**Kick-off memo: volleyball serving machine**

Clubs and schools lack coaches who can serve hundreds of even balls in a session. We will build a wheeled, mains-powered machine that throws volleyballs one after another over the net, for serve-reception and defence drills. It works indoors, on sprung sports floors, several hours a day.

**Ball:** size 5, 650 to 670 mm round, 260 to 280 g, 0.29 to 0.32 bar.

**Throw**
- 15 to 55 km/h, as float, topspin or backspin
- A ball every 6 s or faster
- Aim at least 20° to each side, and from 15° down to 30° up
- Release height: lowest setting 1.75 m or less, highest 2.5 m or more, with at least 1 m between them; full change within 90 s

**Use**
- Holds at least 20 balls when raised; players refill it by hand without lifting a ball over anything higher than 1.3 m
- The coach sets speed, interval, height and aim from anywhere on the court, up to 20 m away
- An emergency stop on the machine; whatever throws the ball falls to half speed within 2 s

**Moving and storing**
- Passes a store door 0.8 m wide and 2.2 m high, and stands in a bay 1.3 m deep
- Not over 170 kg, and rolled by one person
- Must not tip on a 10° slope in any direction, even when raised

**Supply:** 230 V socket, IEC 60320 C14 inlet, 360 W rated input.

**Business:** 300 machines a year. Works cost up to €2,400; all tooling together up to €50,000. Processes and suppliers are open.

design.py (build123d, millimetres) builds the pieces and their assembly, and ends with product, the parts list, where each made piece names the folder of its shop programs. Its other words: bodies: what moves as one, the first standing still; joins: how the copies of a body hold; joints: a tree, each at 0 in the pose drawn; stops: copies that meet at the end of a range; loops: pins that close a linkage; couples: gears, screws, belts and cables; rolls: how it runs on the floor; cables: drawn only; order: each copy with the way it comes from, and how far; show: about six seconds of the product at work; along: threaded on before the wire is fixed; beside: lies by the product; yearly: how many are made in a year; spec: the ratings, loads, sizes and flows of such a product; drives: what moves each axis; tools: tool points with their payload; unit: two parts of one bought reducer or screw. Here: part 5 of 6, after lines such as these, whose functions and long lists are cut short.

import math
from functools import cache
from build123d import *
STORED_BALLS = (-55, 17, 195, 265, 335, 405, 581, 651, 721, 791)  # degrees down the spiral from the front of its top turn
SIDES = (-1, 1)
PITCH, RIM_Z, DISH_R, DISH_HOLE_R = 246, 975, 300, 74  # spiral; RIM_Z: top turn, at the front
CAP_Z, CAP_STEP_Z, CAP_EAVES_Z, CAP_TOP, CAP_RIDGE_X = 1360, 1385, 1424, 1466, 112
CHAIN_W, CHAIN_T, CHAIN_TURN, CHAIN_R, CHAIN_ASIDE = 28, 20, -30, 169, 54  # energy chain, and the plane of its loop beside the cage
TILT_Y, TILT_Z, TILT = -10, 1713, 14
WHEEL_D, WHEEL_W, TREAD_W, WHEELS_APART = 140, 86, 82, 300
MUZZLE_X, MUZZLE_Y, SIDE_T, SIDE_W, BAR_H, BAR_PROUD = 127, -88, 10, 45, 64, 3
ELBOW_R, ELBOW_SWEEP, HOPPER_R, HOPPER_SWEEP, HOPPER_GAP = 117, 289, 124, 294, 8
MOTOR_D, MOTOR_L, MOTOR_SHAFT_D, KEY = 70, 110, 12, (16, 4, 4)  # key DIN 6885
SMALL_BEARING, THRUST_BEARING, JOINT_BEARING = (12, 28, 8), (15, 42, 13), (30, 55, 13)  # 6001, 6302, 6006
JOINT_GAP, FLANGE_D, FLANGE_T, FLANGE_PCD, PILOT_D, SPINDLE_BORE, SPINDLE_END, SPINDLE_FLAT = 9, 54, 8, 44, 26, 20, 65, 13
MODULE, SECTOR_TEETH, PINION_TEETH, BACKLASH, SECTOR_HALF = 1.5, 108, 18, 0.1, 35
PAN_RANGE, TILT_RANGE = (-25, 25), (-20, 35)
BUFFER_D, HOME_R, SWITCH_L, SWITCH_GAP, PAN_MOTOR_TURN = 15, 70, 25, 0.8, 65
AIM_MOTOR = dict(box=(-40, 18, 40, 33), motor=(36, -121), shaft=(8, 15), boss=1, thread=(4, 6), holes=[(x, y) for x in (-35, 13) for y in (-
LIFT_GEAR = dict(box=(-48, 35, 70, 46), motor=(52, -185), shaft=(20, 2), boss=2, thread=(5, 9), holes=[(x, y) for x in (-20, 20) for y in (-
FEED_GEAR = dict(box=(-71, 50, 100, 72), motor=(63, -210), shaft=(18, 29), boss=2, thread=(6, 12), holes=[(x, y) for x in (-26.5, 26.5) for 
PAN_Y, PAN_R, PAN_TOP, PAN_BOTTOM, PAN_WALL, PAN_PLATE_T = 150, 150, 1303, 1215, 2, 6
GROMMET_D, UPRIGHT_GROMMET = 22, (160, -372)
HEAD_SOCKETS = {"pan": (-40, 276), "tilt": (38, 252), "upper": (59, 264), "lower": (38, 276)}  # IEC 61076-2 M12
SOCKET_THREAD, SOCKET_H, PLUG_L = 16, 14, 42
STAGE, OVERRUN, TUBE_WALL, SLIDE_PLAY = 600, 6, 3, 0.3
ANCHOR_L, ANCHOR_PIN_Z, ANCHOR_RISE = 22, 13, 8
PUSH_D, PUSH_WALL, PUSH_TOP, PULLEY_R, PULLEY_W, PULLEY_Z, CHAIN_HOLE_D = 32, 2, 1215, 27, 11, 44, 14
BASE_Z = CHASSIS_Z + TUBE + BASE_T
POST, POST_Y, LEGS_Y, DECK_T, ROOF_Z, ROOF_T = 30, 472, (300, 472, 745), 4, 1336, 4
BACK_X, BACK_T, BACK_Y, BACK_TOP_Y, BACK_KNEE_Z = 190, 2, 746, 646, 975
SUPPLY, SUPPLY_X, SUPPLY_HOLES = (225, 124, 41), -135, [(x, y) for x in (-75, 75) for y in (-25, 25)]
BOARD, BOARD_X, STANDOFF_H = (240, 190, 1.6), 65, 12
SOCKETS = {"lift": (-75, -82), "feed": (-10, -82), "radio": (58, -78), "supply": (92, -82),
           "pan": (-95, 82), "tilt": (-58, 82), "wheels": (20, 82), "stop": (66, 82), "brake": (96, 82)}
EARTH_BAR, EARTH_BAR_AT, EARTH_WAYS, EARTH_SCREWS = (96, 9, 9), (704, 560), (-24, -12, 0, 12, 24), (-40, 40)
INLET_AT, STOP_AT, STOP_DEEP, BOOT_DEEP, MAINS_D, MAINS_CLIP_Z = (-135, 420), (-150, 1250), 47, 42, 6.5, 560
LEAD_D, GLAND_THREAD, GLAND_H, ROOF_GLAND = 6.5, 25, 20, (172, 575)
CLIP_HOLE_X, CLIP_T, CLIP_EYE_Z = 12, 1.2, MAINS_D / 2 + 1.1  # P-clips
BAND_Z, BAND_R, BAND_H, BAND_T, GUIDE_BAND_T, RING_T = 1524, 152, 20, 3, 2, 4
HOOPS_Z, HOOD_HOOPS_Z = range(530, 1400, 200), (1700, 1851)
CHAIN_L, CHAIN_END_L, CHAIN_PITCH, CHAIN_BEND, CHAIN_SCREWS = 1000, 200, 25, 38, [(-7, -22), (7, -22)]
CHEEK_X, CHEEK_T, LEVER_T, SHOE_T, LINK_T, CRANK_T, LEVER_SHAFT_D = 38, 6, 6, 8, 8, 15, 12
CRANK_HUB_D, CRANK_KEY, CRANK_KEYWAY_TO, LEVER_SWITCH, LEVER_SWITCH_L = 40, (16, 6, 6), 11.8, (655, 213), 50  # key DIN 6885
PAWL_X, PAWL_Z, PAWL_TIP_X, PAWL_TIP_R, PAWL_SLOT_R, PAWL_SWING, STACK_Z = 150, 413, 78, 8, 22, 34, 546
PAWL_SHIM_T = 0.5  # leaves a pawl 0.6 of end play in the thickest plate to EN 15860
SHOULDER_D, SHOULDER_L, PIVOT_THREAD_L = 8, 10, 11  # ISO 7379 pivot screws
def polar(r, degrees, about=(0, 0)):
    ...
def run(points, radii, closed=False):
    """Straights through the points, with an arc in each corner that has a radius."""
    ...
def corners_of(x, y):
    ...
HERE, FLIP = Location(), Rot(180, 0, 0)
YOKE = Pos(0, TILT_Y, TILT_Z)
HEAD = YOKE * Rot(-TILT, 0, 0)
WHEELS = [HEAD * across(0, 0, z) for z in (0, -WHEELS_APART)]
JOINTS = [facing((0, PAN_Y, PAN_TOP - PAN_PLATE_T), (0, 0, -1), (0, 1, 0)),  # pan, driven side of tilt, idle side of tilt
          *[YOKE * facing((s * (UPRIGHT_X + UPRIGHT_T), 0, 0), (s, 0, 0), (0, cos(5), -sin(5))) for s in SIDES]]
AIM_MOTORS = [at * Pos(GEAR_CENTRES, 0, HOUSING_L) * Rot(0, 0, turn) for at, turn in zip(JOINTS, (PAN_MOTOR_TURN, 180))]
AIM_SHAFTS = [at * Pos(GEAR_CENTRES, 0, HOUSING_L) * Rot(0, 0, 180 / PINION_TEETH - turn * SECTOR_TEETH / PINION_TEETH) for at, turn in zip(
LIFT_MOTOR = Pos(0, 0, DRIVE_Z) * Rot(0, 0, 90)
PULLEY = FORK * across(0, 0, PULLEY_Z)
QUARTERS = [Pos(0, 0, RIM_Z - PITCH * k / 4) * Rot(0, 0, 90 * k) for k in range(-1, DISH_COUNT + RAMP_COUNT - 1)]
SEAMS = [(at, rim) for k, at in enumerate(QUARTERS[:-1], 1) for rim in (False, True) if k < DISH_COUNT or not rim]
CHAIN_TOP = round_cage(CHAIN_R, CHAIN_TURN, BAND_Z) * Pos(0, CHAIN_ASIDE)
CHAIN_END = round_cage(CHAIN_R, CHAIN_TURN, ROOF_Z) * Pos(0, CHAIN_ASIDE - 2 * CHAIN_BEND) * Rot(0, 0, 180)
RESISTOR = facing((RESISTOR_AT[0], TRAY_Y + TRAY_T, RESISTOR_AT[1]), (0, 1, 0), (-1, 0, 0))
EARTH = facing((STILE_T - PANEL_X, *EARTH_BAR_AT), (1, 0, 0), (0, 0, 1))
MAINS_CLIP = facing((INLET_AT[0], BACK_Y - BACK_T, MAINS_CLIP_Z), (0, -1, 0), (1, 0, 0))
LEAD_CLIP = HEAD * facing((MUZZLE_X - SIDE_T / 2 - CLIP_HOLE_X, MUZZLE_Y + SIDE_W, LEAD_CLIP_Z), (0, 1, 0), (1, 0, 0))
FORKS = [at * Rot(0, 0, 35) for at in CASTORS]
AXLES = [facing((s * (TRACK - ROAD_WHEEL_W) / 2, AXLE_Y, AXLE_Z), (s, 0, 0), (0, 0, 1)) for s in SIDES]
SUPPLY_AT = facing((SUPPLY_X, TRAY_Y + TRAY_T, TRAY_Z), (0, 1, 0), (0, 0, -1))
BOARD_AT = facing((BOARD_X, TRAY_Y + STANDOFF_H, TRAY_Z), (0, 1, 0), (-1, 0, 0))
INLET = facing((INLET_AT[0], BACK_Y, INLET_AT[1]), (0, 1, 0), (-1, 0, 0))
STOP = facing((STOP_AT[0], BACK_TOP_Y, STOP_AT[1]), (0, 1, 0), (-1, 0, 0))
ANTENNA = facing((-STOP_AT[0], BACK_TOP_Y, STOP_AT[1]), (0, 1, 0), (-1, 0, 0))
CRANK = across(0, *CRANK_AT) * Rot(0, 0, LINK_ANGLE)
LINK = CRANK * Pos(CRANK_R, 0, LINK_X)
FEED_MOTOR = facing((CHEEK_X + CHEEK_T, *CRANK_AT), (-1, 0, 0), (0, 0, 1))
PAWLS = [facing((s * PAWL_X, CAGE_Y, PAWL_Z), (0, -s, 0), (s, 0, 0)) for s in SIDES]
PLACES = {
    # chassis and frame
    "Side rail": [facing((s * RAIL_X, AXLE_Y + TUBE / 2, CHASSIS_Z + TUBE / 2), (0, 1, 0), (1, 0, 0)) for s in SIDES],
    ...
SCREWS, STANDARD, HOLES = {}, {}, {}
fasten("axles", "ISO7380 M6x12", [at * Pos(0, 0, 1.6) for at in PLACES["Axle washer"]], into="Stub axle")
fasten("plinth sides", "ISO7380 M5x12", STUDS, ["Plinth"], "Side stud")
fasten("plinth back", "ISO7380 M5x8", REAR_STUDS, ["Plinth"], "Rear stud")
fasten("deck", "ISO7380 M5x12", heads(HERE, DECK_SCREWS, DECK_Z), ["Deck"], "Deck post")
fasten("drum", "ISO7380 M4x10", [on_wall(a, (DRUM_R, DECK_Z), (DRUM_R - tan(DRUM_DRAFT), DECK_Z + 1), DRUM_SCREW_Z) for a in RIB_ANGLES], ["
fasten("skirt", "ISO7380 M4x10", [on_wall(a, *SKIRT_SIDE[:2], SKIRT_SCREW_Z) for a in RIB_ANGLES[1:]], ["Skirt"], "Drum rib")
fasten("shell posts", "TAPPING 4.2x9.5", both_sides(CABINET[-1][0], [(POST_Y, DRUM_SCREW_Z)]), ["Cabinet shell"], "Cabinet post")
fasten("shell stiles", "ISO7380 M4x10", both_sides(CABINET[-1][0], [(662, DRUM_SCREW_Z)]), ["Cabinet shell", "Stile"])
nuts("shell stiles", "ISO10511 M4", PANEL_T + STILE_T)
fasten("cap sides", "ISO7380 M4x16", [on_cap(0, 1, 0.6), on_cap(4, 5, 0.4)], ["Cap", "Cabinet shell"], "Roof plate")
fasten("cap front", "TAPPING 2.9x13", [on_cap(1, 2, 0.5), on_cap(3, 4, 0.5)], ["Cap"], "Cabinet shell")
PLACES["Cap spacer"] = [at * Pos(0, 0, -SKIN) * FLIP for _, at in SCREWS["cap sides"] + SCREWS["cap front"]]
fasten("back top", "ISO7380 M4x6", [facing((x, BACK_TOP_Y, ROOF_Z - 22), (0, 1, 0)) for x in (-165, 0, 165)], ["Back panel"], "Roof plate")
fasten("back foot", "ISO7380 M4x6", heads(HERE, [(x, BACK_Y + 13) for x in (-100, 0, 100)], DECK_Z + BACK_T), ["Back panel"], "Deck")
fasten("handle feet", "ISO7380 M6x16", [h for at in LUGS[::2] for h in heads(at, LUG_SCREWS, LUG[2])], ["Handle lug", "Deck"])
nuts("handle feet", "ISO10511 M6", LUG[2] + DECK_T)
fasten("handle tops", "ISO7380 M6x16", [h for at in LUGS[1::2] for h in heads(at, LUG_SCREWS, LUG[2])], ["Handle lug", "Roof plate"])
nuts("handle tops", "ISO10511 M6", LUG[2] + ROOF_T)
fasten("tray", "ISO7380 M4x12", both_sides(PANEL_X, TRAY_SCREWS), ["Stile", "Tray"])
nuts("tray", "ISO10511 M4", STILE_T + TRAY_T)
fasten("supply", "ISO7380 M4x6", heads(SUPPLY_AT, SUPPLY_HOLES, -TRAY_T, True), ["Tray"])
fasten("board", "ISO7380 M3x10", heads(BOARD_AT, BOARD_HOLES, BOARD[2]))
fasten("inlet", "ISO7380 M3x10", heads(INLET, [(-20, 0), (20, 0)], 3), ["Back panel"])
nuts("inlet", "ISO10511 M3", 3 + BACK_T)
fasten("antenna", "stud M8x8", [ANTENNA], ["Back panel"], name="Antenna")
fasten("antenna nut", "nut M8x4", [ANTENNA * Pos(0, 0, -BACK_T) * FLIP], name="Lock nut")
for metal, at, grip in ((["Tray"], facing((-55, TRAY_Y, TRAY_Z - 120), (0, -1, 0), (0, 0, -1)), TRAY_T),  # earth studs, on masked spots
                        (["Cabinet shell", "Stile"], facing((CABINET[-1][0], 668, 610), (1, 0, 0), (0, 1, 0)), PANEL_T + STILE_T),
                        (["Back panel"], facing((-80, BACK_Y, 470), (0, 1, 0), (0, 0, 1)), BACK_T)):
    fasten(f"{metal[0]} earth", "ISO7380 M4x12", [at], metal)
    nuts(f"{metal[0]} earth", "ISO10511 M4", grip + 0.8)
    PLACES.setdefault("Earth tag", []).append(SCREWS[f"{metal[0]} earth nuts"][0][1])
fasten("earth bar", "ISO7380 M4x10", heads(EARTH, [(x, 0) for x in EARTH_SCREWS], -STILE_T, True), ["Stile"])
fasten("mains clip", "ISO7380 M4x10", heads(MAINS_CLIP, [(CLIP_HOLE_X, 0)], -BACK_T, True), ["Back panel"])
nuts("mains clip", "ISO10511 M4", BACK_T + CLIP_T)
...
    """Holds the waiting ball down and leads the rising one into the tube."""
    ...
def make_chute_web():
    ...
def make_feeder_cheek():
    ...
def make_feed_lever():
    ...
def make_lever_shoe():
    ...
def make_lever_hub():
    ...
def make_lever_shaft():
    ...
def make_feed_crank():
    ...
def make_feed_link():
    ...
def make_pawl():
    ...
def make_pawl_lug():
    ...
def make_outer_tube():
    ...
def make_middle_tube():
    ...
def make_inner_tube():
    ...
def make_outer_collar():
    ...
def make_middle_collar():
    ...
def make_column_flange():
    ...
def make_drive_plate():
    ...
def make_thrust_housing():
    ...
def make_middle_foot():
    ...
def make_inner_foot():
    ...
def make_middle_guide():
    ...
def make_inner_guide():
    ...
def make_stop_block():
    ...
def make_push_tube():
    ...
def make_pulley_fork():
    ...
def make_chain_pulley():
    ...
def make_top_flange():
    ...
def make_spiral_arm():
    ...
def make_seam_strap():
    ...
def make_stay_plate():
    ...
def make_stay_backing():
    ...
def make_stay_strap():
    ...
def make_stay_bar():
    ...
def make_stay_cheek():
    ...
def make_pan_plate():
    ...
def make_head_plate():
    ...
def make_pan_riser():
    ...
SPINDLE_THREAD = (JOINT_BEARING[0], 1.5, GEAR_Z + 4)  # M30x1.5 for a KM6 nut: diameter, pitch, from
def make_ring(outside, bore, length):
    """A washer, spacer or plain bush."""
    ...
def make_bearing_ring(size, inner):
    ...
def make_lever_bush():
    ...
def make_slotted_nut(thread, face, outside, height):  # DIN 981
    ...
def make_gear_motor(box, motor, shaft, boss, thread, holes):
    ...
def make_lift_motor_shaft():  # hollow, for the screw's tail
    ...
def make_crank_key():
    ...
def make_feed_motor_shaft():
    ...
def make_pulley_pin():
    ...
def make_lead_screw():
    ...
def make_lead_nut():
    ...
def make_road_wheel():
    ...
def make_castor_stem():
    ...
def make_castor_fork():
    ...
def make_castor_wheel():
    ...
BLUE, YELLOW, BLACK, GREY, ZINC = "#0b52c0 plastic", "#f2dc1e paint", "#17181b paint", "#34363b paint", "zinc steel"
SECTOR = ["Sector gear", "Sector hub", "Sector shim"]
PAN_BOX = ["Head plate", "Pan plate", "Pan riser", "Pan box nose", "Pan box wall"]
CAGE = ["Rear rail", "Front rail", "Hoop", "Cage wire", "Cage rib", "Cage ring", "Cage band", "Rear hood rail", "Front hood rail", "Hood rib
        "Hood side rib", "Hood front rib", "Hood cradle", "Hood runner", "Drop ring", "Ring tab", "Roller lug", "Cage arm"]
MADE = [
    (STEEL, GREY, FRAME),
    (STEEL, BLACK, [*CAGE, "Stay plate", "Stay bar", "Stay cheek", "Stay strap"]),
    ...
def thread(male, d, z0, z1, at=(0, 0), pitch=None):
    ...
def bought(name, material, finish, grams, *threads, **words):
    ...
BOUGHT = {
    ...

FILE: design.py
    "Inlet boot": bought("insulating boot for a switched C14 inlet", "rubber", "black rubber", 10),
    "Mains clip": bought("P-clip for a cable of 6.5", "PA6", "white plastic", 0.6),
    "Lead clip": bought("black P-clip for a cable of 6.5", "PA6", "black plastic", 0.6),
    "Carbon pill": bought("conductive carbon pill 3 x 0.5", "silicone", "black rubber", 0.005),
    "Axle washer": bought("large washer ISO 7093 6", "steel", ZINC, 3),
    "End washer": bought("thick washer DIN 7349 5.3", "steel", ZINC, 2.4),
    "Pulley pin": bought("hardened dowel pin ISO 8734 10 x 30", "steel", "steel", 18),
    "Hub key": bought("parallel key DIN 6885 A 4 x 4 x 16", "steel", "steel", 2),
    "Spindle nut": bought("self-locking slotted nut KM6 M30x1.5", "steel", "steel", 45, thread(False, 30, 0, 7, pitch=1.5)),
    "Tilt stop": bought("steel spacer 6.4 x 15 x 12", "steel", ZINC, 14),
    "Hopper spacer": bought("spacer 5.3 x 12 x 6", "PA6", "black plastic", 0.6),
    "Cap spacer": bought("spacer 4.5 x 10 x 3.8", "ABS", "black plastic", 0.15),
    "Cable bush": bought("ribbed cable bush for a hole of 20", "PA6", "black plastic", 0.6),
    "Antenna": bought("stub antenna 2.4 GHz with stud M8x1 and coaxial lead", "PA6", "black plastic", 9, thread(True, 8, 0, -8, pitch=1)),
    "Chain anchor": bought("clevis anchor M6 with pin, of a pair sold with 2.05 m of leaf chain AL322", "steel", "blackened steel", 14, thread(True, 6, 0, -ANCHOR_L)),
    "Rubber buffer": bought("rubber buffer 15 x 14 with stud M4 x 13", "steel", "black rubber", 6, thread(True, 4, 0, -13)),
    "Home switch": bought("inductive proximity sensor M8x1, 24 V NPN", "brass", "nickel", 8, thread(True, 8, 0, -SWITCH_L, pitch=1)),
    "Lever switch": bought("inductive proximity sensor M8x1 x 50, 24 V NPN", "brass", "nickel", 15, thread(True, 8, 0, -LEVER_SWITCH_L, pitch=1)),
    "Ball sensor": bought("diffuse photoelectric sensor M8x1, 24 V NPN, 50 mm", "brass", "nickel", 8, thread(True, 8, 0, -SWITCH_L, pitch=1)),
    "Lock nut": bought("thin lock nut M8x1", "brass", "nickel", 3, thread(False, 8, 0, 4, pitch=1)),
    "Toggle latch": bought("toggle latch 55 with wire bail", "steel", "stainless steel", 18),
    **{piece: bought(f"energy chain 15 x 22 inside, R38, 78 links: {end} end with bracket", "PA6", "black plastic", grams, *[thread(False, 4, 0, -8, at) for at in CHAIN_SCREWS])
       for piece, end, grams in (("Energy chain", "moving", 285), ("Chain end", "fixed", 60))},
    "Grommet": bought("grommet for a hole of 22 in 6 mm plate", "rubber", "black rubber", 2),
    "Power supply": bought("enclosed power supply 230 V to 24 V 25 A 600 W with fan and terminal cover", "aluminium", "aluminium", 950, *[thread(False, 4, 0, 4, at) for at in SUPPLY_HOLES]),
    "Standoff": bought("self-clinching standoff M3 x 12", "steel", ZINC, 0.6, thread(False, 3, 0, STANDOFF_H)),
    "Mains inlet": bought("mains inlet IEC 60320 C14 250 V 10 A with two-pole switch and T6.3A fuse", "PA6", "black plastic", 30),
    "Emergency stop": bought("emergency stop button 22 mm, 40 mm head, twist release, 2 NC", "PA6", "red plastic", 56, thread(True, 22, 0, -13, pitch=1.5)),
    "Stop button nut": bought("panel nut M22x1.5", "PA6", "black plastic", 3, thread(False, 22, 0, 6, pitch=1.5)),
    "Earth tag": bought("ring terminal M4 with toothed lock washer, for the earth wire", "copper", "tin", 1),
    "Handset screw": bought("thread-forming screw for plastics 2 x 10", "steel", "blackened steel", 0.3, thread(True, 2, 0, -10, pitch=-0.9)),
    "Display": bought("LCD module 42 x 36, 3 V, I2C", "glass", "#9aa39c plastic", 9),
    "Ball": bought("volleyball, size 5", "rubber", "#e9eaf0 rubber", 270, prop=True),
}
PIECES = {name: {"folder": name.lower().replace(" ", "_"), "material": material, "finish": finish} for material, finish, names in MADE for name in names} | BOUGHT
PIECES["Spindle"]["threads"] = [thread(True, SPINDLE_THREAD[0], SPINDLE_THREAD[2], SPINDLE_END, pitch=SPINDLE_THREAD[1])]


# ---------------------------------------------------------------- bodies, joins and joints

def every(*pieces):
    return [f"{piece}-{k}" for piece in pieces for k in range(1, len(PLACES[piece]) + 1)]


def nth(number, *pieces):
    return [f"{piece}-{number}" for piece in pieces]


def screws(*groups):
    return [name for group in groups for name, _ in SCREWS[group]]


def on_motor_plate(joint):
    return [f"{joint} {group}" for group in ("motor", "home", "home nut", *(("stops", "stops nuts") if joint == "tilt" else ()))]


def joint_case(number, joint):
    """What stands still in a pan or tilt joint."""
    case = [f"Joint housing-{number}", *[f"Joint bearing outer-{2 * number - k}" for k in (0, 1)], *screws(f"{joint} housing")]
    return case + ([] if joint == "idle" else [f"{joint.title()} motor plate-1", f"Aim motor-{number}", *screws(*on_motor_plate(joint))])


def share(number, piece):
    """The first or second half of a piece's copies."""
    half = len(PLACES[piece]) // 2
    return every(piece)[half * (number - 1):half * number]


def joint_output(number, joint):
    stack = ["Idle spacer-1"] if joint == "idle" else nth(number, "Gear spacer", *SECTOR) + share(number, "Sector cushion") + share(number, "Sector washer")
    return [*nth(number, "Spindle", "Bearing spacer", "Spindle nut"), *[f"Joint bearing inner-{2 * number - k}" for k in (0, 1)], *stack, *screws(f"{joint} flange")]


BALLS = every("Ball")
STORED, (*STACKED, SERVED) = BALLS[:len(STORED_BALLS)], BALLS[len(STORED_BALLS):]
QUEUE = [f"stored ball {k + 1}" for k in range(len(STORED))]
HANDS, LEVELS = list(enumerate(("right", "left"), 1)), list(enumerate(("upper", "lower"), 1))
BODIES = {
    "frame": ["Base plate-1"],
    **{f"{hand} {piece.lower()}": nth(k, piece) for k, hand in HANDS for piece in ("Road wheel", "Castor fork", "Castor wheel", "Pawl")},
    "feed crank": [*nth(1, "Feed crank", "Feed motor shaft", "Crank key", "Pivot washer"), *screws("crank", "crank pin")],
    "feed link": every("Feed link", "Link bush"),
    "feed lever": [*every("Feed lever", "Lever shoe", "Lever hub", "Lever bush"), "Pivot washer-2", *screws("shoes", "lever pin", "lever pin nuts")],
    "lift screw": [*every("Lift motor shaft", "Lead screw", "Thrust bearing inner", "Thrust nut"), "Hub key-3"],
    "middle stage": [*every("Middle tube", "Middle foot", "Middle guide", "Middle collar", "Stop block", "Lead nut", "Push tube", "Pulley fork", "Pulley pin"),
                     *every("End washer")[2:6], *screws("lead nut", "middle guide", "middle collar", "middle glides", "middle glides nuts")],
    "chain pulley": every("Chain pulley"),
    "carriage": [*every("Inner tube", "Inner foot", "Inner guide", "Top flange", *PAN_BOX, *CAGE, "Cage slider", "Toggle latch", "Energy chain", "Pan box floor"), *every("End washer")[6:], *joint_case(1, "pan"),
                 *screws("moving anchor nuts", "cage gland", "floor posts", "pan floor", "Aim sockets", "Aim plugs", "Wheel sockets", "Wheel plugs"),
                 *screws("inner guide", "moving anchor", "inner stops", "pan box", "arm foot", "arm top", "energy chain", "latches", "sliders", "roller pin", "roller pin nuts")],
    "deflector roller": every("Deflector roller"),
    "yoke": [*every("Yoke base", "Yoke upright", "Right yoke cover", "Left yoke cover", "Right hopper half", "Left hopper half", "Cover post", "Short cover post", "Hopper spacer", "Wheel guard"),
             *every("Yoke bridge", "Yoke gland", "Cover stud", "Grommet", "Tilt stop"), *screws("pan buffers", "pan buffers nuts"), *share(1, "Cable bush"),
             *joint_output(1, "pan"), *joint_case(2, "tilt"), *joint_case(3, "idle"),
             *screws(*[f"{hand} {group}" for hand in ("Right", "Left") for group in ("hopper", "guard", "cover", "leg", "shin")])],
    **{f"{joint} pinion": [*nth(k, "Aim motor shaft", "Pinion"), *screws(f"{joint} pinion")] for k, joint in ((1, "pan"), (2, "tilt"))},
    "head": [*every("Muzzle side", "Muzzle bar", "Right throat half", "Left throat half", "Motor clamp", "Bearing block", "Launch motor", "Hub bearing outer", "Lead clip"),
             *joint_output(2, "tilt"), *joint_output(3, "idle"), *share(2, "Cable bush"),
             *screws("Right throat", "Left throat", "lead clip", *[f"{group} {k}" for k in (1, 2) for group in ("bar", "Bearing block", "Motor clamp", "pinch")])],
    **{f"{level} wheel": [*nth(k, "Launch motor shaft", "Launch hub", "Launch tread", "Hub key", "Hub sleeve", "Hub bearing inner", "End washer"), *screws(f"shaft end {k}")] for k, level in LEVELS},
    "served ball": [SERVED],
    **{name: [ball] for name, ball in zip(QUEUE, STORED)},
}


def joined(kind, *pairs):
    """Each copy of a pair's first piece to the copy of the second that belongs to it; a name with a number is that one copy."""
    joins = []
    for pair in pairs:
        first, second = (every(name) if name in PLACES else [name] for name in pair)
        joins += [[name, second[k * len(second) // len(first)], kind] for k, name in enumerate(first)]
    return joins


CAGE_HOOPS, HOOD_HOOPS = every("Hoop")[:len(HOOPS_Z)], every("Hoop")[len(HOOPS_Z):]
JOINS = [
    *joined("weld", *[(piece, "Base plate") for piece in ("Side rail", "End tube", "Cross tube", "Column post", "Drum rib", "Deck leg", "Deck post", "Chute web", "Feeder cheek")],
            *[("Side rail", tube) for tube in every("End tube", "Cross tube")], ("Stub axle", "End tube-1"), ("Castor pad", "End tube-2"), ("Castor pad", "Side rail"), ("Side stud", "Side rail"),
            ("Tube cap", "End tube-1"), ("Tube cap", "Stub axle"), ("Rear stud", "End tube-2"), ("Chute web", "Chute"), ("Feeder cheek", "Chute"), ("Deck leg", "Deck"), ("Pawl lug", "Cabinet post"),
            *[(piece, plate) for piece in ("Cabinet post", "Stile") for plate in ("Deck", "Roof plate")], ("Ball tube", "Tube seat"), ("Tube prong", "Ball tube"), ("Ball guide", "Tube seat"),
            *[(piece, ring) for piece in ("Cabinet post", "Long guide rod") for ring in ("Tube seat", "Guide ring")],
            *[(piece, ring) for piece in ("Long guide rod", "Short guide rod") for ring in ("Roof plate", "Guide band")]),
    *joined("weld", ("Stay backing", "Cabinet shell"), ("Door guard", "Cabinet shell"), ("Stay bar", "Stay plate"), ("Stay cheek", "Stay bar"), ("Handle brace", "Handle"), ("Handle lug", "Handle"), ("Lever hub", "Feed lever"),
            ("Column flange", "Outer tube"), ("Spiral arm", "Outer tube"), ("Middle tube", "Middle foot"), ("Push tube", "Middle foot"), ("Stop block", "Middle tube"),
            ("Inner foot", "Inner tube"), ("Top flange", "Inner tube"), ("Pan riser", "Pan plate"), ("Pan riser", "Head plate"), ("Pan box nose", "Head plate"),
            ("Pan box nose", "Pan plate"), ("Pan box wall", "Pan plate"), ("Pan box wall", "Pan box nose"), ("Yoke upright", "Yoke base"), ("Yoke bridge", "Yoke base"), ("Cover stud", "Yoke upright")),
    *joined("weld", *[(piece, ring) for piece in ("Rear rail", "Front rail", "Cage wire", "Cage rib") for ring in (*CAGE_HOOPS, "Cage ring")], ("Cage band", "Cage ring"),
            *[(piece, ring) for piece in ("Rear hood rail", "Front hood rail", "Hood rib", "Hood wire") for ring in (*HOOD_HOOPS, "Hood ring")],
            *[(piece, ring) for piece in ("Rear hood rail", "Hood wire", "Hood side rib", "Hood front rib", "Hood cradle") for ring in every("Hood loop")],
            *[(piece, "Drop ring") for piece in ("Hood side rib", "Hood front rib", "Hood runner", "Ring tab")], ("Hood runner", HOOD_HOOPS[1]), ("Hood runner", "Hood cradle"),
            ("Roller lug", HOOD_HOOPS[1]), ("Roller lug", "Hood loop-1")),
    *joined("press", ("Lever bush", "Lever hub"), ("Link bush", "Feed link"), ("Pulley pin", "Pulley fork"), ("Standoff", "Tray"),
            *zip(every("Cable bush"), ("Spindle-1", "Spindle-1", "Spindle-3", "Spindle-3")), ("Inlet boot", "Mains inlet"),
            ("Thrust bearing outer", "Thrust housing"),
            ("Joint bearing outer", "Joint housing"), ("Hub bearing outer", "Bearing block")),
    *joined("glue", *[(f"{post}-{k}", f"{'Right' if 2 * k <= len(PLACES[post]) else 'Left'} yoke cover") for post in ("Cover post", "Short cover post") for k in range(1, len(PLACES[post]) + 1)],
            ("Cap spacer", "Cap"), ("Handset face", "Handset front"),
            ("Left throat half", "Right throat half"),  # ABS solvent cement along the whole seam, on faced rims
            ("Pulley fork", "Push tube"),  # retaining compound; the chain presses the fork onto the tube
            ("Display", "Handset board")),  # taped, with four soldered pins that aren't drawn
    *joined("clamp", ("Motor clamp", "Launch motor")),
    *joined("overmould", ("Launch tread", "Launch hub"), *[("Key mat", pill) for pill in every("Carbon pill")]),
    *joined("snap", ("Battery hatch", "Handset back")),
    *joined("rests", *zip(STACKED[1:], STACKED),
            ("Hood ring", "Cage ring"),  # and three toggle latches draw it down
            ("Handset board", "Handset back"), ("Key mat", "Handset board"), ("Handset front", "Handset back")),  # the four screws clamp these
]


def point(at, x=0, y=0, z=0):
    return [round(v, 3) + 0 for v in (at * Pos(x, y, z)).position]


def way(at, x=0, y=0, z=1):
    return [round(v, 6) + 0 for v in (at * Pos(x, y, z)).position - at.position]


def hinge(name, on, at, moves=None, **words):
    """About the z of a place."""
    return {"name": name, "type": "hinge", "on": on, "moves": moves or name, "at": point(at), "axis": way(at), **words}


def slide(name, on, at, moves, travel, **words):
    return {**hinge(name, on, at, moves, range=[0, travel], **words), "type": "slide"}


AIM_RATIO, FLIGHT, QUEUE_STEP = SECTOR_TEETH / PINION_TEETH, 1200, 60
AXES = [
    slide("lift", "frame", PLACES["Outer collar"][0] * FLIP, "middle stage", STAGE),
    slide("upper lift", "middle stage", PLACES["Middle collar"][0] * FLIP, "carriage", STAGE + OVERRUN),
    hinge("pan", "carriage", JOINTS[0] * FLIP, "yoke", range=list(PAN_RANGE)),
    hinge("tilt", "yoke", JOINTS[1], "head", range=[a - TILT for a in TILT_RANGE]),
    *[hinge(f"{level} wheel", "head", WHEELS[k - 1]) for k, level in LEVELS],
    hinge("feed", "frame", CRANK, "feed crank"),
    hinge("feed link", "feed crank", LINK),
    hinge("feed lever", "frame", PLACES["Lever hub"][0]),
    hinge("lift screw", "frame", PLACES["Lead screw"][0]),
    hinge("chain pulley", "middle stage", PULLEY),
    hinge("pan pinion", "carriage", AIM_SHAFTS[0] * FLIP),
    hinge("tilt pinion", "yoke", AIM_SHAFTS[1]),
    hinge("deflector roller", "carriage", PLACES["Deflector roller"][0]),
    *[hinge(f"{hand} pawl", "frame", PAWLS[k - 1] * FLIP, range=[0, PAWL_SWING], holds_by="load") for k, hand in HANDS],
    *[hinge(f"{hand} road wheel", "frame", AXLES[k - 1]) for k, hand in HANDS],
    *[hinge(f"{hand} castor fork", "frame", FORKS[k - 1]) for k, hand in HANDS],
    *[hinge(f"{hand} castor wheel", f"{hand} castor fork", PLACES["Castor wheel"][k - 1]) for k, hand in HANDS],
    slide("serve", "head", Pos(PLACES["Ball"][-1].position) * Rot(90 - TILT, 0, 0), "served ball", FLIGHT, comes_out=True, holds_by="load"),
    *[hinge(name, "frame", Pos(0, 0, PLACES["Ball"][k].position.Z), range=[0, QUEUE_STEP], after=dict.fromkeys(QUEUE[k + 1:], QUEUE_STEP), lifts_off=True, holds_by="load")
      | {"type": "screw", "pitch": -PITCH} for k, name in enumerate(QUEUE)],
]


# ---------------------------------------------------------------- order of assembly

ABOVE, BELOW, FRONT, BEHIND, RIGHT, LEFT = [0, 0, 1], [0, 0, -1], [0, -1, 0], [0, 1, 0], [-1, 0, 0], [1, 0, 0]


def place_of(copy):
    piece, number = copy.rsplit("-", 1)
    return PLACES[piece][int(number) - 1]


def put(source, travel, *names):
    """A step for each name; a piece's name stands for all its copies."""
    return [{"put": name if isinstance(name, list) else every(name) if name in PLACES else [name], "from": source, "travel": travel} for name in names]


def put_along(axis, travel, *copies):
    """Each copy comes along an axis of its own; neighbours in the list that come the same way share a step."""
    steps_so_far = []
    for copy in copies:
        source = way(place_of(copy), *axis)
        if steps_so_far and steps_so_far[-1]["from"] == source and steps_so_far[-1]["put"][0].split("-")[0] == copy.split("-")[0]:
            steps_so_far[-1]["put"].append(copy)
        else:
            steps_so_far += put(source, travel, copy)
    return steps_so_far


def screw_in(*groups):
    return [step for group in groups for step in put_along(ABOVE, 20 if group.endswith("nuts") else 55, *screws(group))]


def unit(name, source, travel, *stages):
    """Built aside, then put in; without a travel, source is a path."""
    return [{"group": name, "steps": [step for stage in stages for step in stage]}, {"put": [f"@{name}"], **({"from": source, "travel": travel} if travel else {"path": source})}]


def earth_stud(number, metal):
    return screw_in(f"{metal} earth") + put_along(ABOVE, 20, f"Earth tag-{number}") + screw_in(f"{metal} earth nuts")


def strap_seam(k):
    """Strap and screws come in between two turns of the spiral."""
    (quarter, rim), strap = SEAMS[k], PLACES["Seam strap"][k]
    outward = way(quarter, 180, -180, 0)
    return [{"put": [f"Seam strap-{k + 1}"], "path": [way(strap, z=4), [0, 0, -30], outward]},
            {"put": screws("seams")[2 * k:2 * k + 2], "path": [way(strap, z=-20), [0, 0, 40 if rim else 120], outward]}]


def rings(piece, number):
    return nth(number, f"{piece} inner", f"{piece} outer")


def build_joint(number, joint):
    out, back = way(JOINTS[number - 1]), way(JOINTS[number - 1] * FLIP)
    order = unit(f"{joint} bearings", out, 90, put(out, 60, f"Joint housing-{number}"), put(back, 40, rings("Joint bearing", 2 * number - 1)), put(back, 90, f"Spindle-{number}"),
                 put(out, 70, f"Bearing spacer-{number}", rings("Joint bearing", 2 * number), "Idle spacer" if joint == "idle" else f"Gear spacer-{number}"))
    if joint == "idle":
        return order + screw_in("idle housing") + put(out, 30, f"Spindle nut-{number}")
    order += unit(f"{joint} drive", out, 90, put(out, 30, f"{joint.title()} motor plate"), put(back, 50, nth(number, "Aim motor", "Aim motor shaft")),
                  put(out, 30, f"Pinion-{number}", *(["Tilt stop"] if joint == "tilt" else [])), screw_in(f"{joint} pinion", *on_motor_plate(joint)))
    under, over = share(number, "Sector washer")
    return order + screw_in(f"{joint} housing") + put(out, 30, under, *nth(number, *SECTOR), share(number, "Sector cushion"), over, f"Spindle nut-{number}")


def build_wheel(k, level):
    ahead = way(HEAD, *FRONT)
    return [*unit(f"{level} launcher", ahead, 200, put(LEFT, 50, nth(k, "Launch motor", "Launch motor shaft")), put(LEFT, 90, f"Motor clamp-{k}"), put_along(ABOVE, 50, f"Hub key-{k}"),
                  unit(f"{level} launch wheel", RIGHT, 120, put(RIGHT, 100, *nth(k, "Launch hub", "Launch tread"))), put(RIGHT, 50, f"Hub sleeve-{k}"),
                  unit(f"{level} outboard bearing", RIGHT, 40, put(RIGHT, 30, f"Bearing block-{k}"), put(LEFT, 30, rings("Hub bearing", k))), put(RIGHT, 20, f"End washer-{k}"),
                  screw_in(f"shaft end {k}"), put(ahead, 30, f"Muzzle bar-{k}"), screw_in(f"Bearing block {k}", f"Motor clamp {k}", f"pinch {k}")), *screw_in(f"bar {k}")]


def build_side(k, hand):
    """One side of the head's cradle, from the inside, and its cover."""
    side, inward, outward = hand.title(), (LEFT, RIGHT)[k - 1], (RIGHT, LEFT)[k - 1]
    return [*put(inward, 30, share(k, "Hopper spacer")), *put(BEHIND, 320, f"{side} hopper half"), *screw_in(f"{side} hopper"),
            *unit(f"{hand} cover", outward, 120, put(inward, 100, f"{side} yoke cover", every("Cover post")[2 * k - 2:2 * k], f"Short cover post-{k}")),
            *screw_in(f"{side} cover", f"{side} leg", f"{side} shin")]


ORDER = [
    # the frame is welded and coated
    *put(ABOVE, 100, "End tube-1", "Side rail", "End tube-2", "Cross tube", "Base plate"), *put(BELOW, 60, "Tube cap", "Stub axle", "Castor pad", "Side stud", "Rear stud"),
    *put(ABOVE, 500, "Column post", "Drum rib", "Deck leg", "Deck post", "Chute web", "Feeder cheek", "Chute", "Deck", "Cabinet post", "Stile"), *put(FRONT, 60, "Pawl lug"),
    *put(ABOVE, 1400, "Tube seat", "Ball tube", "Tube prong", "Guide ring", "Roof plate", "Long guide rod", "Short guide rod", "Guide band"), *put(FRONT, 60, "Ball guide"),
    *[step for k, _ in HANDS for step in put(BELOW, 60, nth(k, "Castor stem", "Castor fork", "Castor wheel"))],
    *put_along(ABOVE, 80, *every("Road wheel", "Axle washer")), *screw_in("axles", "deck"),
    # feeder
    *put(BEHIND, 40, "Pawl shim"), {"put": every("Pawl"), "path": [[0, 0, -55], [0, -40, 0]]},
    *screw_in("pawl pins", "pawl pins nuts", "ball sensor", "ball sensor nuts"),

    *unit("lever", [[0, 0, 120], [0, 150, 108], [0, 300, 0]], 0, put(LEFT, 90, "Feed lever", "Lever hub"), put_along(ABOVE, 30, *every("Lever bush")),
          put(LEFT, 90, "Lever shaft", "Lever shoe-2"), put(RIGHT, 30, "Lever shoe-1"), screw_in("shoes")), *screw_in("lever shaft"),
    *put(LEFT, 60, nth(1, "Feed motor", "Feed motor shaft")), *put_along(LEFT, 20, "Crank key-1"),
    *screw_in("feed motor", "feed home", "feed home nut"), *put(RIGHT, 30, "Feed crank"), *screw_in("crank"),
    *put(BEHIND, 30, "Pivot washer-1"), *put(ABOVE, 60, "Pivot washer-2"), *unit("link", [[0, 0, 60], [0, 250, 0]], 0, put(LEFT, 20, "Feed link", "Link bush")), *screw_in("crank pin", "lever pin", "lever pin nuts"),
    # cabinet and drum
    *put(way(CHAIN_TOP, *LEFT), 60, "Chain end"), *screw_in("chain end", "roof glands"),
    *unit("cabinet", [[0, -10, 0], [0, 0, 1300]], 0, put(BEHIND, 30, "Cabinet shell", "Stay backing"), put(FRONT, 30, "Door guard")),
    *screw_in("shell posts", "shell stiles", "shell stiles nuts"), *earth_stud(2, "Cabinet shell"),
    *put(ABOVE, 1200, "Drum"),
    # column and spiral
    *unit("lift drive", ABOVE, 500, put(ABOVE, 40, "Drive plate"), put(BELOW, 50, nth(1, "Lift motor", "Lift motor shaft")), screw_in("lift motor")),
    *unit("spiral", ABOVE, 1200, put(ABOVE, 30, "Column flange", "Outer tube"), put_along(LEFT, 30, *every("Spiral arm")),
          *[put_along((1, -1, 0), 250, dish) + [{"put": screws(f"dish {k}"), "path": [[0, 0, 140], way(QUARTERS[k], 0, -250, 0)]}]
            for k, dish in reversed(list(enumerate(every("Spiral dish", "Drum ramp"))))],
          *[strap_seam(k) for k in range(len(SEAMS))]),
    *put(BELOW, 130, screws("column")),
    *unit("stay", ABOVE, 300, put(FRONT, 30, "Stay plate", "Stay bar", "Stay cheek")), *screw_in("stay plate"), *put(FRONT, 30, "Stay strap"), *screw_in("stay strap"),
    *unit("lift cartridge", ABOVE, 1100, put(ABOVE, 1000, "Middle foot", "Push tube", "Middle tube"), put_along(ABOVE, 20, *every("Stop block")),
          put(BELOW, 30, "Middle guide", every("End washer")[2:6]), screw_in("middle guide"), put(BELOW, 700, nth(1, "Lead screw", "Lead nut")), screw_in("lead nut"),
          unit("thrust unit", BELOW, 60, put(BELOW, 30, "Thrust housing", rings("Thrust bearing", 1)), screw_in("fixed anchor nut", "fixed anchor")),
          put(BELOW, 40, "Thrust nut"), put(LEFT, 20, "Hub key-3"), put(ABOVE, 150, "Outer collar"),
          unit("inner stage", ABOVE, 1100, put(ABOVE, 30, "Inner foot", "Inner tube", "Top flange"), put(BELOW, 1050, "Middle collar"), put(ABOVE, 1050, *screws("moving anchor")),
               screw_in("moving anchor nuts"), put(BELOW, 30, "Inner guide", every("End washer")[6:]), screw_in("inner guide", "inner stops")),
          screw_in("middle collar", "middle glides", "middle glides nuts"),
          unit("pulley", ABOVE, 160, put([-1, 1, 0], 60, "Pulley fork", "Chain pulley"), put_along(ABOVE, 40, "Pulley pin-1"))),
    *put(BELOW, 130, screws("thrust housing")), *screw_in("outer collar", "outer glides", "outer glides nuts"),
    *[{"put": screws(group), "path": [[-30, 0, 0], [0, 0, -35], [-320, 0, 0]]} for group in ("lift home", "lift home nut")],
    *put(ABOVE, 1400, "Skirt"), *screw_in("skirt", "drum"),
    # electrics, handles and the last covers
    *unit("controller", BEHIND, 200, put(BEHIND, 40, "Tray", "Standoff", "Controller board", "Power supply", "Brake resistor"), screw_in("board", "supply", "resistor"), earth_stud(1, "Tray")),
    *screw_in("tray", "tray nuts"),
    *put(LEFT, 30, "Earth bar"), *screw_in("earth bar"),
    *[step for k, hand in HANDS for step in unit(f"{hand} handle", BEHIND, 200, put(ABOVE, 30, f"Handle-{k}"), put([0, -1, -1], 60, f"Handle brace-{k}"),
                                                 put(BELOW, 20, f"Handle lug-{2 * k - 1}"), put_along(LEFT, 20, f"Handle lug-{2 * k}"))],
    *screw_in("handle feet", "handle feet nuts", "handle tops"), {"put": screws("handle tops nuts"), "path": [[0, 0, -45], [0, 200, 0]]},
    *unit("cap", ABOVE, 200, put(BELOW, 30, "Cap", "Cap spacer")), *screw_in("cap sides", "cap front"),
    *unit("back", BEHIND, 200, put(BEHIND, 60, "Back panel", "Mains inlet", "Emergency stop"), put(FRONT, 60, "Stop button nut"), screw_in("inlet", "inlet nuts", "antenna", "antenna nut"),
          put(FRONT, 60, "Inlet boot", "Mains clip"), screw_in("mains clip", "mains clip nuts"),
          earth_stud(3, "Back panel")), *screw_in("back top", "back foot"),
    *put(BEHIND, 620, "Plinth"), *screw_in("plinth sides", "plinth back"),
    # pan box, yoke and head
    *unit("pan box", ABOVE, 150, put(ABOVE, 30, "Pan plate", "Pan riser", "Head plate"), put(BELOW, 100, "Pan box nose", "Pan box wall"), screw_in("Aim sockets", "Wheel sockets"), put(ABOVE, 20, "Cage arm"),
          screw_in("arm foot"), build_joint(1, "pan"), put_along(ABOVE, 20, *share(1, "Cable bush")), screw_in("floor posts"), put(BELOW, 100, "Pan box floor"), screw_in("pan floor")),
    *screw_in("pan box", "Aim plugs", "Wheel plugs"),
    *unit("cage", ABOVE, 1300, put(BELOW, 30, "Cage ring", "Cage band", "Rear rail", "Front rail"), put(BELOW, 1100, *CAGE_HOOPS[::-1], "Cage wire", "Cage rib"),
          put(BELOW, 40, "Cage slider", "Energy chain"), screw_in("sliders", "energy chain", "cage gland")), *screw_in("arm top"),
    *unit("yoke", ABOVE, 60, put(RIGHT, 30, "Yoke base", "Yoke upright-1"), put(LEFT, 30, "Yoke upright-2"), put(ABOVE, 30, "Yoke bridge"), put(FRONT, 30, "Cover stud"),
          put_along(ABOVE, 20, *every("Grommet")), screw_in("pan buffers", "pan buffers nuts"),
          build_joint(2, "tilt"), build_joint(3, "idle"), put_along(ABOVE, 20, *share(2, "Cable bush")),
          put(LEFT, 40, "Muzzle side-1"), put(RIGHT, 40, "Muzzle side-2"), screw_in("tilt flange", "idle flange"), put_along(ABOVE, 20, "Lead clip-1"), screw_in("lead clip"),
          *[build_side(k, hand) for k, hand in HANDS], put(ABOVE, 120, "Wheel guard"), screw_in("Right guard", "Left guard")), *screw_in("pan flange", "yoke gland"),
    *unit("throat", way(HEAD, *FRONT), 400, put(LEFT, 30, "Right throat half", "Left throat half")), *screw_in("Right throat", "Left throat"),
    *[step for k, level in LEVELS for step in build_wheel(k, level)],
    # balls and hood
    *put(ABOVE, 1500, *STACKED), {"put": [SERVED], "path": [[0, 110, 30], [0, 30, 500]]},
    *unit("hood", ABOVE, 400, put(ABOVE, 350, "Hood ring", "Rear hood rail", "Front hood rail", *HOOD_HOOPS, "Hood rib", "Hood wire", "Hood loop-1", "Hood loop-2",
                                  "Hood side rib", "Hood front rib"), put(BELOW, 200, "Drop ring", "Ring tab", "Hood cradle"), put(ABOVE, 40, "Hood runner"), put(FRONT, 40, "Roller lug"),
          [{"put": every("Deflector roller"), "path": [[0, -50, 0], [0, 0, 200]]}], screw_in("roller pin", "roller pin nuts")),
    *put_along(ABOVE, 30, *every("Toggle latch")), *screw_in("latches"),
    *[{"put": [ball], "path": [[*polar(130, a - 90), 100], [*polar(120, a - 90), 0]]} for ball, a in zip(STORED, STORED_BALLS)],
    *unit("handset", ABOVE, 30, put(ABOVE, 30, "Handset back", "Handset board", "Display"), unit("keys", ABOVE, 30, put(BELOW, 10, "Key mat", "Carbon pill")),
          put(ABOVE, 30, "Handset front", "Handset face"), screw_in("handset"), put(BELOW, 20, "Battery hatch")),
]


# ---------------------------------------------------------------- cables

def laid(body, radius, *corners):
    """The points of a cable that runs through the corners, with a bend at each."""
    line = run(corners, [0, *[radius] * (len(corners) - 2), 0]).order_edges()
    return [[body, [round(v, 2) + 0 for v in edge @ t], [round(v, 4) + 0 for v in edge % t]] for edge, t in [(line[0], 0), *[(edge, 1) for edge in line]]]


def cable(d, *stretches, finish="black rubber"):
    return {"d": d, "finish": finish, "through": [stop for stretch in stretches for stop in stretch]}


def motor_cap(at, sizes, y, z):
    """Where a lead meets a gear motor's encoder cap, on the side y, z."""
    d, end = sizes["motor"]
    return point(at, end + 7, y * (d / 2 - 2), z * (d / 2 - 2) - max(sizes["box"][3], d + 1) / 2)


def plug(name, aside=0, out=45):
    """Out of a socket on the controller."""
    return [point(BOARD_AT, SOCKETS[name][0] + aside, SOCKETS[name][1], z) for z in (BOARD[2], out)]


def switch_lead(sensor, *corners):
    at = SCREWS[sensor][0][1]
    return point(at), point(at, z=13), *corners


def terminal(number):
    """Up into one of the supply's screw terminals."""
    return [point(SUPPLY_AT, SUPPLY[0] / 2 + below, 10 * number - 50, 12) for below in (45, 0)]


def alongside(corners, start):
    """The corners of a lead that starts beside the first corner of a bundle and keeps its place in it."""
    corners, lead = [Vector(*c) for c in corners], [Vector(*start)]
    ways = [(b - a).normalized() for a, b in zip(corners, corners[1:])]
    for corner, ahead, onward in zip(corners[1:], ways, ways[1:] + ways[-1:]):
        lead.append(lead[-1] + ahead * ((corner - lead[-1]).dot(ahead + onward) / ahead.dot(ahead + onward)))
    return [tuple(p) for p in lead]


def round_the_loop(x=0, y=0):
    """Through the energy chain's loop, which rises half as far as the cage."""
    centre = CHAIN_TOP * Pos(x, -CHAIN_BEND, -CHAIN_L - 5)
    return [["middle stage", point(centre, 0, *polar(CHAIN_BEND + y, a)), way(centre, 0, *polar(1, a + 90))] for a in (180, 270, 360)]


def up_the_cage(name, socket, aside, x, y):
    """From the controller over the roof and through the energy chain, in its corner x, y, to a plug on the pan box."""
    over, high, (gx, gy), (px, py) = ROOF_T + GLAND_H + 28, RING_T + GLAND_H + 28, ROOF_GLAND, HEAD_SOCKETS[name]
    roof = alongside([point(CHAIN_END, z=-CHAIN_END_L), point(CHAIN_END, z=over), (*point(CHAIN_TOP, 26, -12)[:2], ROOF_Z + over), (*point(CHAIN_TOP, 26, 22)[:2], ROOF_Z + over),
                      (gx, gy, ROOF_Z + over), (gx, gy, BACK_KNEE_Z + 90)], point(CHAIN_END, -x, y, -CHAIN_END_L))
    cage = alongside([point(CHAIN_TOP, z=-CHAIN_L), point(CHAIN_TOP, z=high), (135, 350, BAND_Z + high), (50, 305, BAND_Z + 20), (50, 305, CAP_TOP - 10)], point(CHAIN_TOP, x, y, -CHAIN_L))
    start, behind_arm = plug(socket, aside), [(px, 305, CAP_TOP - 35)] if px < 0 else []
    return cable(LEAD_D, laid("frame", LEAD_BEND, *start, (*start[1][:2], BACK_KNEE_Z - 30), *roof[::-1]), round_the_loop(x, y),
                 laid("carriage", LEAD_BEND, *cage, *behind_arm, (px, py, PLUG_TOP + 20), (px, py, PLUG_TOP)))


def under_the_pan(name, *corners):
    x, y = HEAD_SOCKETS[name]
    return laid("carriage", LEAD_BEND, (x, y, PAN_TOP - 8), (x, y, corners[0][2]), *corners)


def up_the_yoke(name, turn, side, *corners):
    """Through the hollow pan spindle, its gland and an upright's grommet into a yoke cover; the corners count from the tilt axis."""
    (x, y), (gy, gz) = polar(3.8, turn), UPRIGHT_GROMMET
    arch = point(PLACES["Yoke gland"][0], z=GLAND_H + LEAD_BEND)[2] - TILT_Z
    over = [(x, gy + y, gz - 22), (x, gy + y, arch), (side * 50, gy + 1.2 * y + 22, arch), (side * 100, gy + y, gz)]
    inside = [*over, (side * 160, gy + y, gz), (side * 150, 132 + y, -290), *corners]
    return [under_the_pan(name, (x, PAN_Y + y, PAN_BOTTOM + 5.5), (x, PAN_Y + y, PAN_BOTTOM + 30)), laid("yoke", LEAD_BEND, *[point(YOKE, *corner) for corner in inside])]


def into_the_head(name, side):
    """On through the idle spindle."""
    return up_the_yoke(name, 60 * side, 1, (146, 110 + 4 * side, -90), (208.5, 70, LANE * side), (208.5, -4.3, LANE * side), (180, -4.3, LANE * side))


def down_the_muzzle():
    """Between the upper motor and the muzzle's side, out over the throat's rim and down behind that side, clear of the ball, through the clip to the lower motor."""
    inside, outside, (x, y, z) = (MOTOR_L + ELBOW_R) / 2, MUZZLE_X - SIDE_T / 2, point(HEAD.inverse() * LEAD_CLIP, z=CLIP_EYE_Z)
    corners = [(140, 0, 5), (inside, 0, 5), (inside, 18, -40), (outside, 18, -58), (outside, y, -125), (outside, y, z + 45), (x, y, z + 12), (x, y, z - 14),
               (102, *polar(MOTOR_D / 2 - 1, 120, (0, -WHEELS_APART)))]
    return laid("head", LEAD_BEND, *[point(HEAD, *corner) for corner in corners])


# Rails: mains 230 V 2 A from the switched, fused inlet, under its boot, by a sheathed lead to the supply; 24 V 25 A to the controller, fused at 25 A; 5 V 1 A and 3.3 V from its regulators.
# Earth: inlet, supply, tray, cabinet and back panel each have a wire and a terminal of their own on the bar that is screwed to the frame.
# Stop: one contact of the button drops the 30 A main relay; the other drops the 16 A relay of the axes' rail (fused at 15 A) and the 30 A relay of the wheels' rail, which lie behind it.
# The coasting wheels are then cut off from all other drives, and that relay's break contact lays the brake resistor across them: they lose three quarters of their energy in 1.5 s.
# The STM32 reads the button and both rails. It closes the relays only on a key of the handset, the main one after the rails have charged through 100 ohm, and not if one has stuck.
# Launch motors (5 A each, 15 A peak): a half bridge of 60 V MOSFETs with a shunt and a 10 A fuse each, 23 A and 16 A plugs, and a lead each of 2 x 1.5 + 3 x 0.14 mm2 with its speed sensor.
# The STM32 holds each motor to 15 A and the two to 18 A of the supply; after a throw each takes 8 A. An IFX007T switches the brake resistor in to slow them between serves.
# Lift motor (4.2 A, 12 A peak) and feed motor (5 A, 7.2 A peak): a bridge of two 40 V IFX007T with current sense each, on leads of 2 x 1.5 + 6 x 0.25 mm2.
# Pan and tilt motors (1.25 A): a DRV8871 bridge each, limited to 2.7 A, on leads of 8 x 0.34 mm2.
# Each of these four leads also carries its motor's encoder and, by a branch at the motor, its home switch, to inputs of the STM32. The feed lead carries the ball sensor too:
# the crank starts only with a ball at the back stop and the wheels up to speed; after a jam it backs off and waits for the handset.
# The lift runs only while its key is held, and never while the wheels throw; on its way down they idle, to drop the balls that the cage has no room for.
# The supply drives its own fan; the handset speaks by radio, and the antenna's lead is screwed to the radio module's SMA socket. The head unplugs at the pan box.
# Only sockets with the same pin-out are alike. The plugs at the controller aren't drawn
LEAD_BEND, LANE, MOTOR_LEAD_D, MOTOR_BEND, SWITCH_LEAD_D, SWITCH_BEND = 20, 3.3, 9, 28, 3, 10
PLUG_TOP = PAN_TOP + SOCKET_H + PLUG_L
PAN_CAP, TILT_CAP = motor_cap(AIM_MOTORS[0], AIM_MOTOR, 0, 1), motor_cap(YOKE.inverse() * AIM_MOTORS[1], AIM_MOTOR, 1, 0)
FEED_CAP, LIFT_CAPS = motor_cap(FEED_MOTOR, FEED_GEAR, 0, -1), [motor_cap(LIFT_MOTOR, LIFT_GEAR, -s, 0) for s in SIDES]
TRAY_BOND, SHELL_BOND, BACK_BOND = ([point(tag, 12, 0, z) for z in (30, 0)] for tag in PLACES["Earth tag"])
EARTHED = [[point(INLET, 0, -10.5, z) for z in (-58, -32)], BACK_BOND, SHELL_BOND, [(-100, 620, 620), *TRAY_BOND], terminal(7)]
CABLES = [
    cable(7, [["frame", point(SCREWS["fixed anchor"][0][1], z=ANCHOR_PIN_Z), ABOVE]],
          [["middle stage", point(PULLEY, *polar(PULLEY_R, a)), way(PULLEY, *polar(1, a - 90), 0)] for a in (180, 90, 0)],
          [["carriage", point(SCREWS["moving anchor"][0][1], z=ANCHOR_PIN_Z), BELOW]], finish="blackened steel"),
    *[cable(3, [["frame", point(CHAIN_END, -x, y, -CHAIN_END_L), BELOW]], round_the_loop(x, y), [["carriage", point(CHAIN_TOP, x, y, -CHAIN_L), ABOVE]], finish="black plastic")
      for x, y in corners_of(CHAIN_W / 2 - 1.5, CHAIN_T / 2 - 1.5)],
    cable(MAINS_D, laid("frame", LEAD_BEND, *[point(INLET, 0, -16, z) for z in (-24, -82)], *[point(MAINS_CLIP, 0, y, CLIP_EYE_Z) for y in (-25, 25)], *terminal(8.5))),
    *[cable(2.5, laid("frame", 9, point(EARTH, x, 0, 2), point(EARTH, x, 0, 28), *end), finish="green plastic") for x, end in zip(EARTH_WAYS, EARTHED)],
    *[cable(4, laid("frame", 12, *plug("supply", aside), (-40 - aside, 700, 630), *terminal(number)), finish=f"{colour} plastic") for aside, number, colour in ((-3.6, 1, "red"), (3.6, 4, "black"))],
    *[cable(3, laid("frame", SWITCH_BEND, *plug("brake", 2.5 * s, 28), point(RESISTOR, 55 * s, 0, 36), point(RESISTOR, 55 * s, 0, 8), point(RESISTOR, 35 * s, 0, 8)), finish="white plastic") for s in SIDES],
    cable(LEAD_D, laid("frame", LEAD_BEND, *plug("stop"), (-100, 707, 945), (STOP_AT[0], 577, 945), point(STOP, z=-STOP_DEEP - 22), point(STOP, z=-STOP_DEEP))),
    cable(2, laid("frame", SWITCH_BEND, *plug("radio", out=60), (195, 722, 760), (195, 707, 945), (185, 610, 1000), point(ANTENNA, z=-45), point(ANTENNA, z=-8))),
    cable(MOTOR_LEAD_D, laid("frame", MOTOR_BEND, *plug("lift"), (150, 728, 600), (150, 728, 380), (112, 728, 300), (112, 728, BASE_Z + 5), (112, LIFT_CAPS[1][1], BASE_Z + 5), LIFT_CAPS[1])),
    cable(MOTOR_LEAD_D, laid("frame", MOTOR_BEND, *plug("feed"), (155, 700, 590), (155, *FEED_CAP[1:]), FEED_CAP)),
    *[up_the_cage(*lead, *lane) for lead, lane in zip((("pan", "pan", 0), ("tilt", "tilt", 0), ("upper", "wheels", 3.5), ("lower", "wheels", -3.5)), corners_of(LANE, LANE))],
    cable(LEAD_D, under_the_pan("pan", (*PAN_CAP[:2], PAN_BOTTOM + 10), PAN_CAP)),
    cable(LEAD_D, *up_the_yoke("tilt", 180, -1, (-146, 185, -120), TILT_CAP)),
    cable(LEAD_D, *into_the_head("upper", -1), [["head", point(HEAD, MOTOR_L, 7, 0), RIGHT]]),
    cable(LEAD_D, *into_the_head("lower", 1), down_the_muzzle()),
    *[cable(SWITCH_LEAD_D, laid(body, SWITCH_BEND, *switch_lead(sensor, *corners))) for body, sensor, corners in (
        ("frame", "lift home", [(-105, -20, 225), (-105, *LIFT_CAPS[0][1:]), LIFT_CAPS[0]]),
        *[("frame", sensor, [point(FEED_MOTOR, FEED_GEAR["motor"][1] - below, 0, z) for below in (22, 0)]) for sensor, z in (("feed home", -42), ("ball sensor", -26))],
        ("carriage", "pan home", [point(JOINTS[0], -55, 45, 8), point(JOINTS[0], -55, -60, 8), motor_cap(AIM_MOTORS[0], AIM_MOTOR, 1, 0)]),
        ("yoke", "tilt home", [point(JOINTS[1], 110, 27, 8), point(JOINTS[1], 174, 27, 21), motor_cap(AIM_MOTORS[1], AIM_MOTOR, -1, 0)]))],
]


def placed(piece, shape):
    return [at * shape for at in PLACES[piece]]


if __name__ == "__main__":
    assembly = Compound(children=[
        *placed("Side rail", make_side_rail()),  # Side rail
        *placed("End tube", make_end_tube()),  # End tube
        *placed("Cross tube", make_cross_tube()),  # Cross tube
        *placed("Base plate", make_base_plate()),  # Base plate
        *placed("Stub axle", make_stub_axle()),  # Stub axle
        *placed("Tube cap", make_tube_cap()),  # Tube cap
        *placed("Castor pad", make_castor_pad()),  # Castor pad
        *placed("Side stud", make_side_stud()),  # Side stud
        *placed("Rear stud", make_rear_stud()),  # Rear stud
        *placed("Column post", make_column_post()),  # Column post
        *placed("Drum rib", make_drum_rib()),  # Drum rib
        *placed("Deck leg", make_deck_leg()),  # Deck leg
        *placed("Deck post", make_deck_post()),  # Deck post
        *placed("Deck", make_deck()),  # Deck
        *placed("Cabinet post", make_cabinet_post()),  # Cabinet post
        *placed("Stile", make_stile()),  # Stile
        *placed("Roof plate", make_roof_plate()),  # Roof plate
        *placed("Tube seat", make_tube_seat()),  # Tube seat
        *placed("Guide ring", make_guide_ring()),  # Guide ring
        *placed("Ball tube", make_ball_tube()),  # Ball tube
        *placed("Tube prong", make_tube_prong()),  # Tube prong
        *placed("Long guide rod", make_long_guide_rod()),  # Long guide rod
        *placed("Short guide rod", make_short_guide_rod()),  # Short guide rod
        *placed("Guide band", make_guide_band()),  # Guide band
        *placed("Road wheel", make_road_wheel()),  # Road wheel
        *placed("Castor stem", make_castor_stem()),  # Castor stem
        *placed("Castor fork", make_castor_fork()),  # Castor fork
        *placed("Castor wheel", make_castor_wheel()),  # Castor wheel
        *placed("Skirt", make_skirt()),  # Skirt
        *placed("Plinth", make_plinth()),  # Plinth
        *placed("Drum", make_drum()),  # Drum
        *placed("Cap", make_cap()),  # Cap
        *placed("Cabinet shell", make_cabinet_shell()),  # Cabinet shell
        *placed("Door guard", make_door_guard()),  # Door guard
        *placed("Back panel", make_back_panel()),  # Back panel
        *placed("Spiral dish", make_spiral_dish()),  # Spiral dish
        *placed("Drum ramp", make_drum_ramp()),  # Drum ramp
        *placed("Spiral arm", make_spiral_arm()),  # Spiral arm
        *placed("Seam strap", make_seam_strap()),  # Seam strap
        *placed("Handle", make_handle()),  # Handle
        *placed("Handle brace", make_handle_brace()),  # Handle brace
        *placed("Handle lug", make_handle_lug()),  # Handle lug
        *placed("Chute", make_chute()),  # Chute
        *placed("Ball guide", make_ball_guide()),  # Ball guide
        *placed("Chute web", make_chute_web()),  # Chute web
        *placed("Feeder cheek", make_feeder_cheek()),  # Feeder cheek
        *placed("Feed lever", make_feed_lever()),  # Feed lever
        *placed("Lever shoe", make_lever_shoe()),  # Lever shoe
        *placed("Lever hub", make_lever_hub()),  # Lever hub
        *placed("Lever shaft", make_lever_shaft()),  # Lever shaft
        *placed("Lever bush", make_lever_bush()),  # Lever bush
        *placed("Feed crank", make_feed_crank()),  # Feed crank
        *placed("Feed link", make_feed_link()),  # Feed link
        *placed("Link bush", make_ring(12.04, SHOULDER_D + 0.02, LINK_T)),  # Link bush
        *placed("Feed motor", make_gear_motor(**FEED_GEAR)),  # Feed motor

        *placed("Feed motor shaft", make_feed_motor_shaft()),  # Feed motor shaft
        *placed("Crank key", make_crank_key()),  # Crank key
        *placed("Pawl", make_pawl()),  # Pawl
        *placed("Pawl lug", make_pawl_lug()),  # Pawl lug
        *placed("Pivot washer", make_ring(16, 8.4, 1.6)),  # Pivot washer
        *placed("Pawl shim", make_ring(14, 8.1, PAWL_SHIM_T)),  # Pawl shim
        *placed("Drive plate", make_drive_plate()),  # Drive plate
        *placed("Lift motor", make_gear_motor(**LIFT_GEAR)),  # Lift motor
        *placed("Lift motor shaft", make_lift_motor_shaft()),  # Lift motor shaft
        *placed("Thrust housing", make_thrust_housing()),  # Thrust housing
        *placed("Thrust bearing inner", make_bearing_ring(THRUST_BEARING, True)),  # Thrust bearing inner
        *placed("Thrust bearing outer", make_bearing_ring(THRUST_BEARING, False)),  # Thrust bearing outer
        *placed("Lead screw", make_lead_screw()),  # Lead screw
        *placed("Lead nut", make_lead_nut()),  # Lead nut
        *placed("Thrust nut", make_slotted_nut(THRUST_BEARING[0], 21, 25, 5)),  # Thrust nut
        *placed("Column flange", make_column_flange()),  # Column flange
        *placed("Outer tube", make_outer_tube()),  # Outer tube
        *placed("Middle tube", make_middle_tube()),  # Middle tube
        *placed("Inner tube", make_inner_tube()),  # Inner tube
        *placed("Outer collar", make_outer_collar()),  # Outer collar
        *placed("Middle collar", make_middle_collar()),  # Middle collar
        *placed("Middle foot", make_middle_foot()),  # Middle foot
        *placed("Inner foot", make_inner_foot()),  # Inner foot
        *placed("Middle guide", make_middle_guide()),  # Middle guide
        *placed("Inner guide", make_inner_guide()),  # Inner guide
        *placed("Stop block", make_stop_block()),  # Stop block
        *placed("Push tube", make_push_tube()),  # Push tube
        *placed("Pulley fork", make_pulley_fork()),  # Pulley fork
        *placed("Chain pulley", make_chain_pulley()),  # Chain pulley
        *placed("Pulley pin", make_pulley_pin()),  # Pulley pin
        *placed("Top flange", make_top_flange()),  # Top flange
        *placed("Stay plate", make_stay_plate()),  # Stay plate
        *placed("Stay backing", make_stay_backing()),  # Stay backing
        *placed("Stay bar", make_stay_bar()),  # Stay bar
        *placed("Stay cheek", make_stay_cheek()),  # Stay cheek
        *placed("Stay strap", make_stay_strap()),  # Stay strap
        *placed("Head plate", make_head_plate()),  # Head plate
        *placed("Pan plate", make_pan_plate()),  # Pan plate
        *placed("Pan riser", make_pan_riser()),  # Pan riser
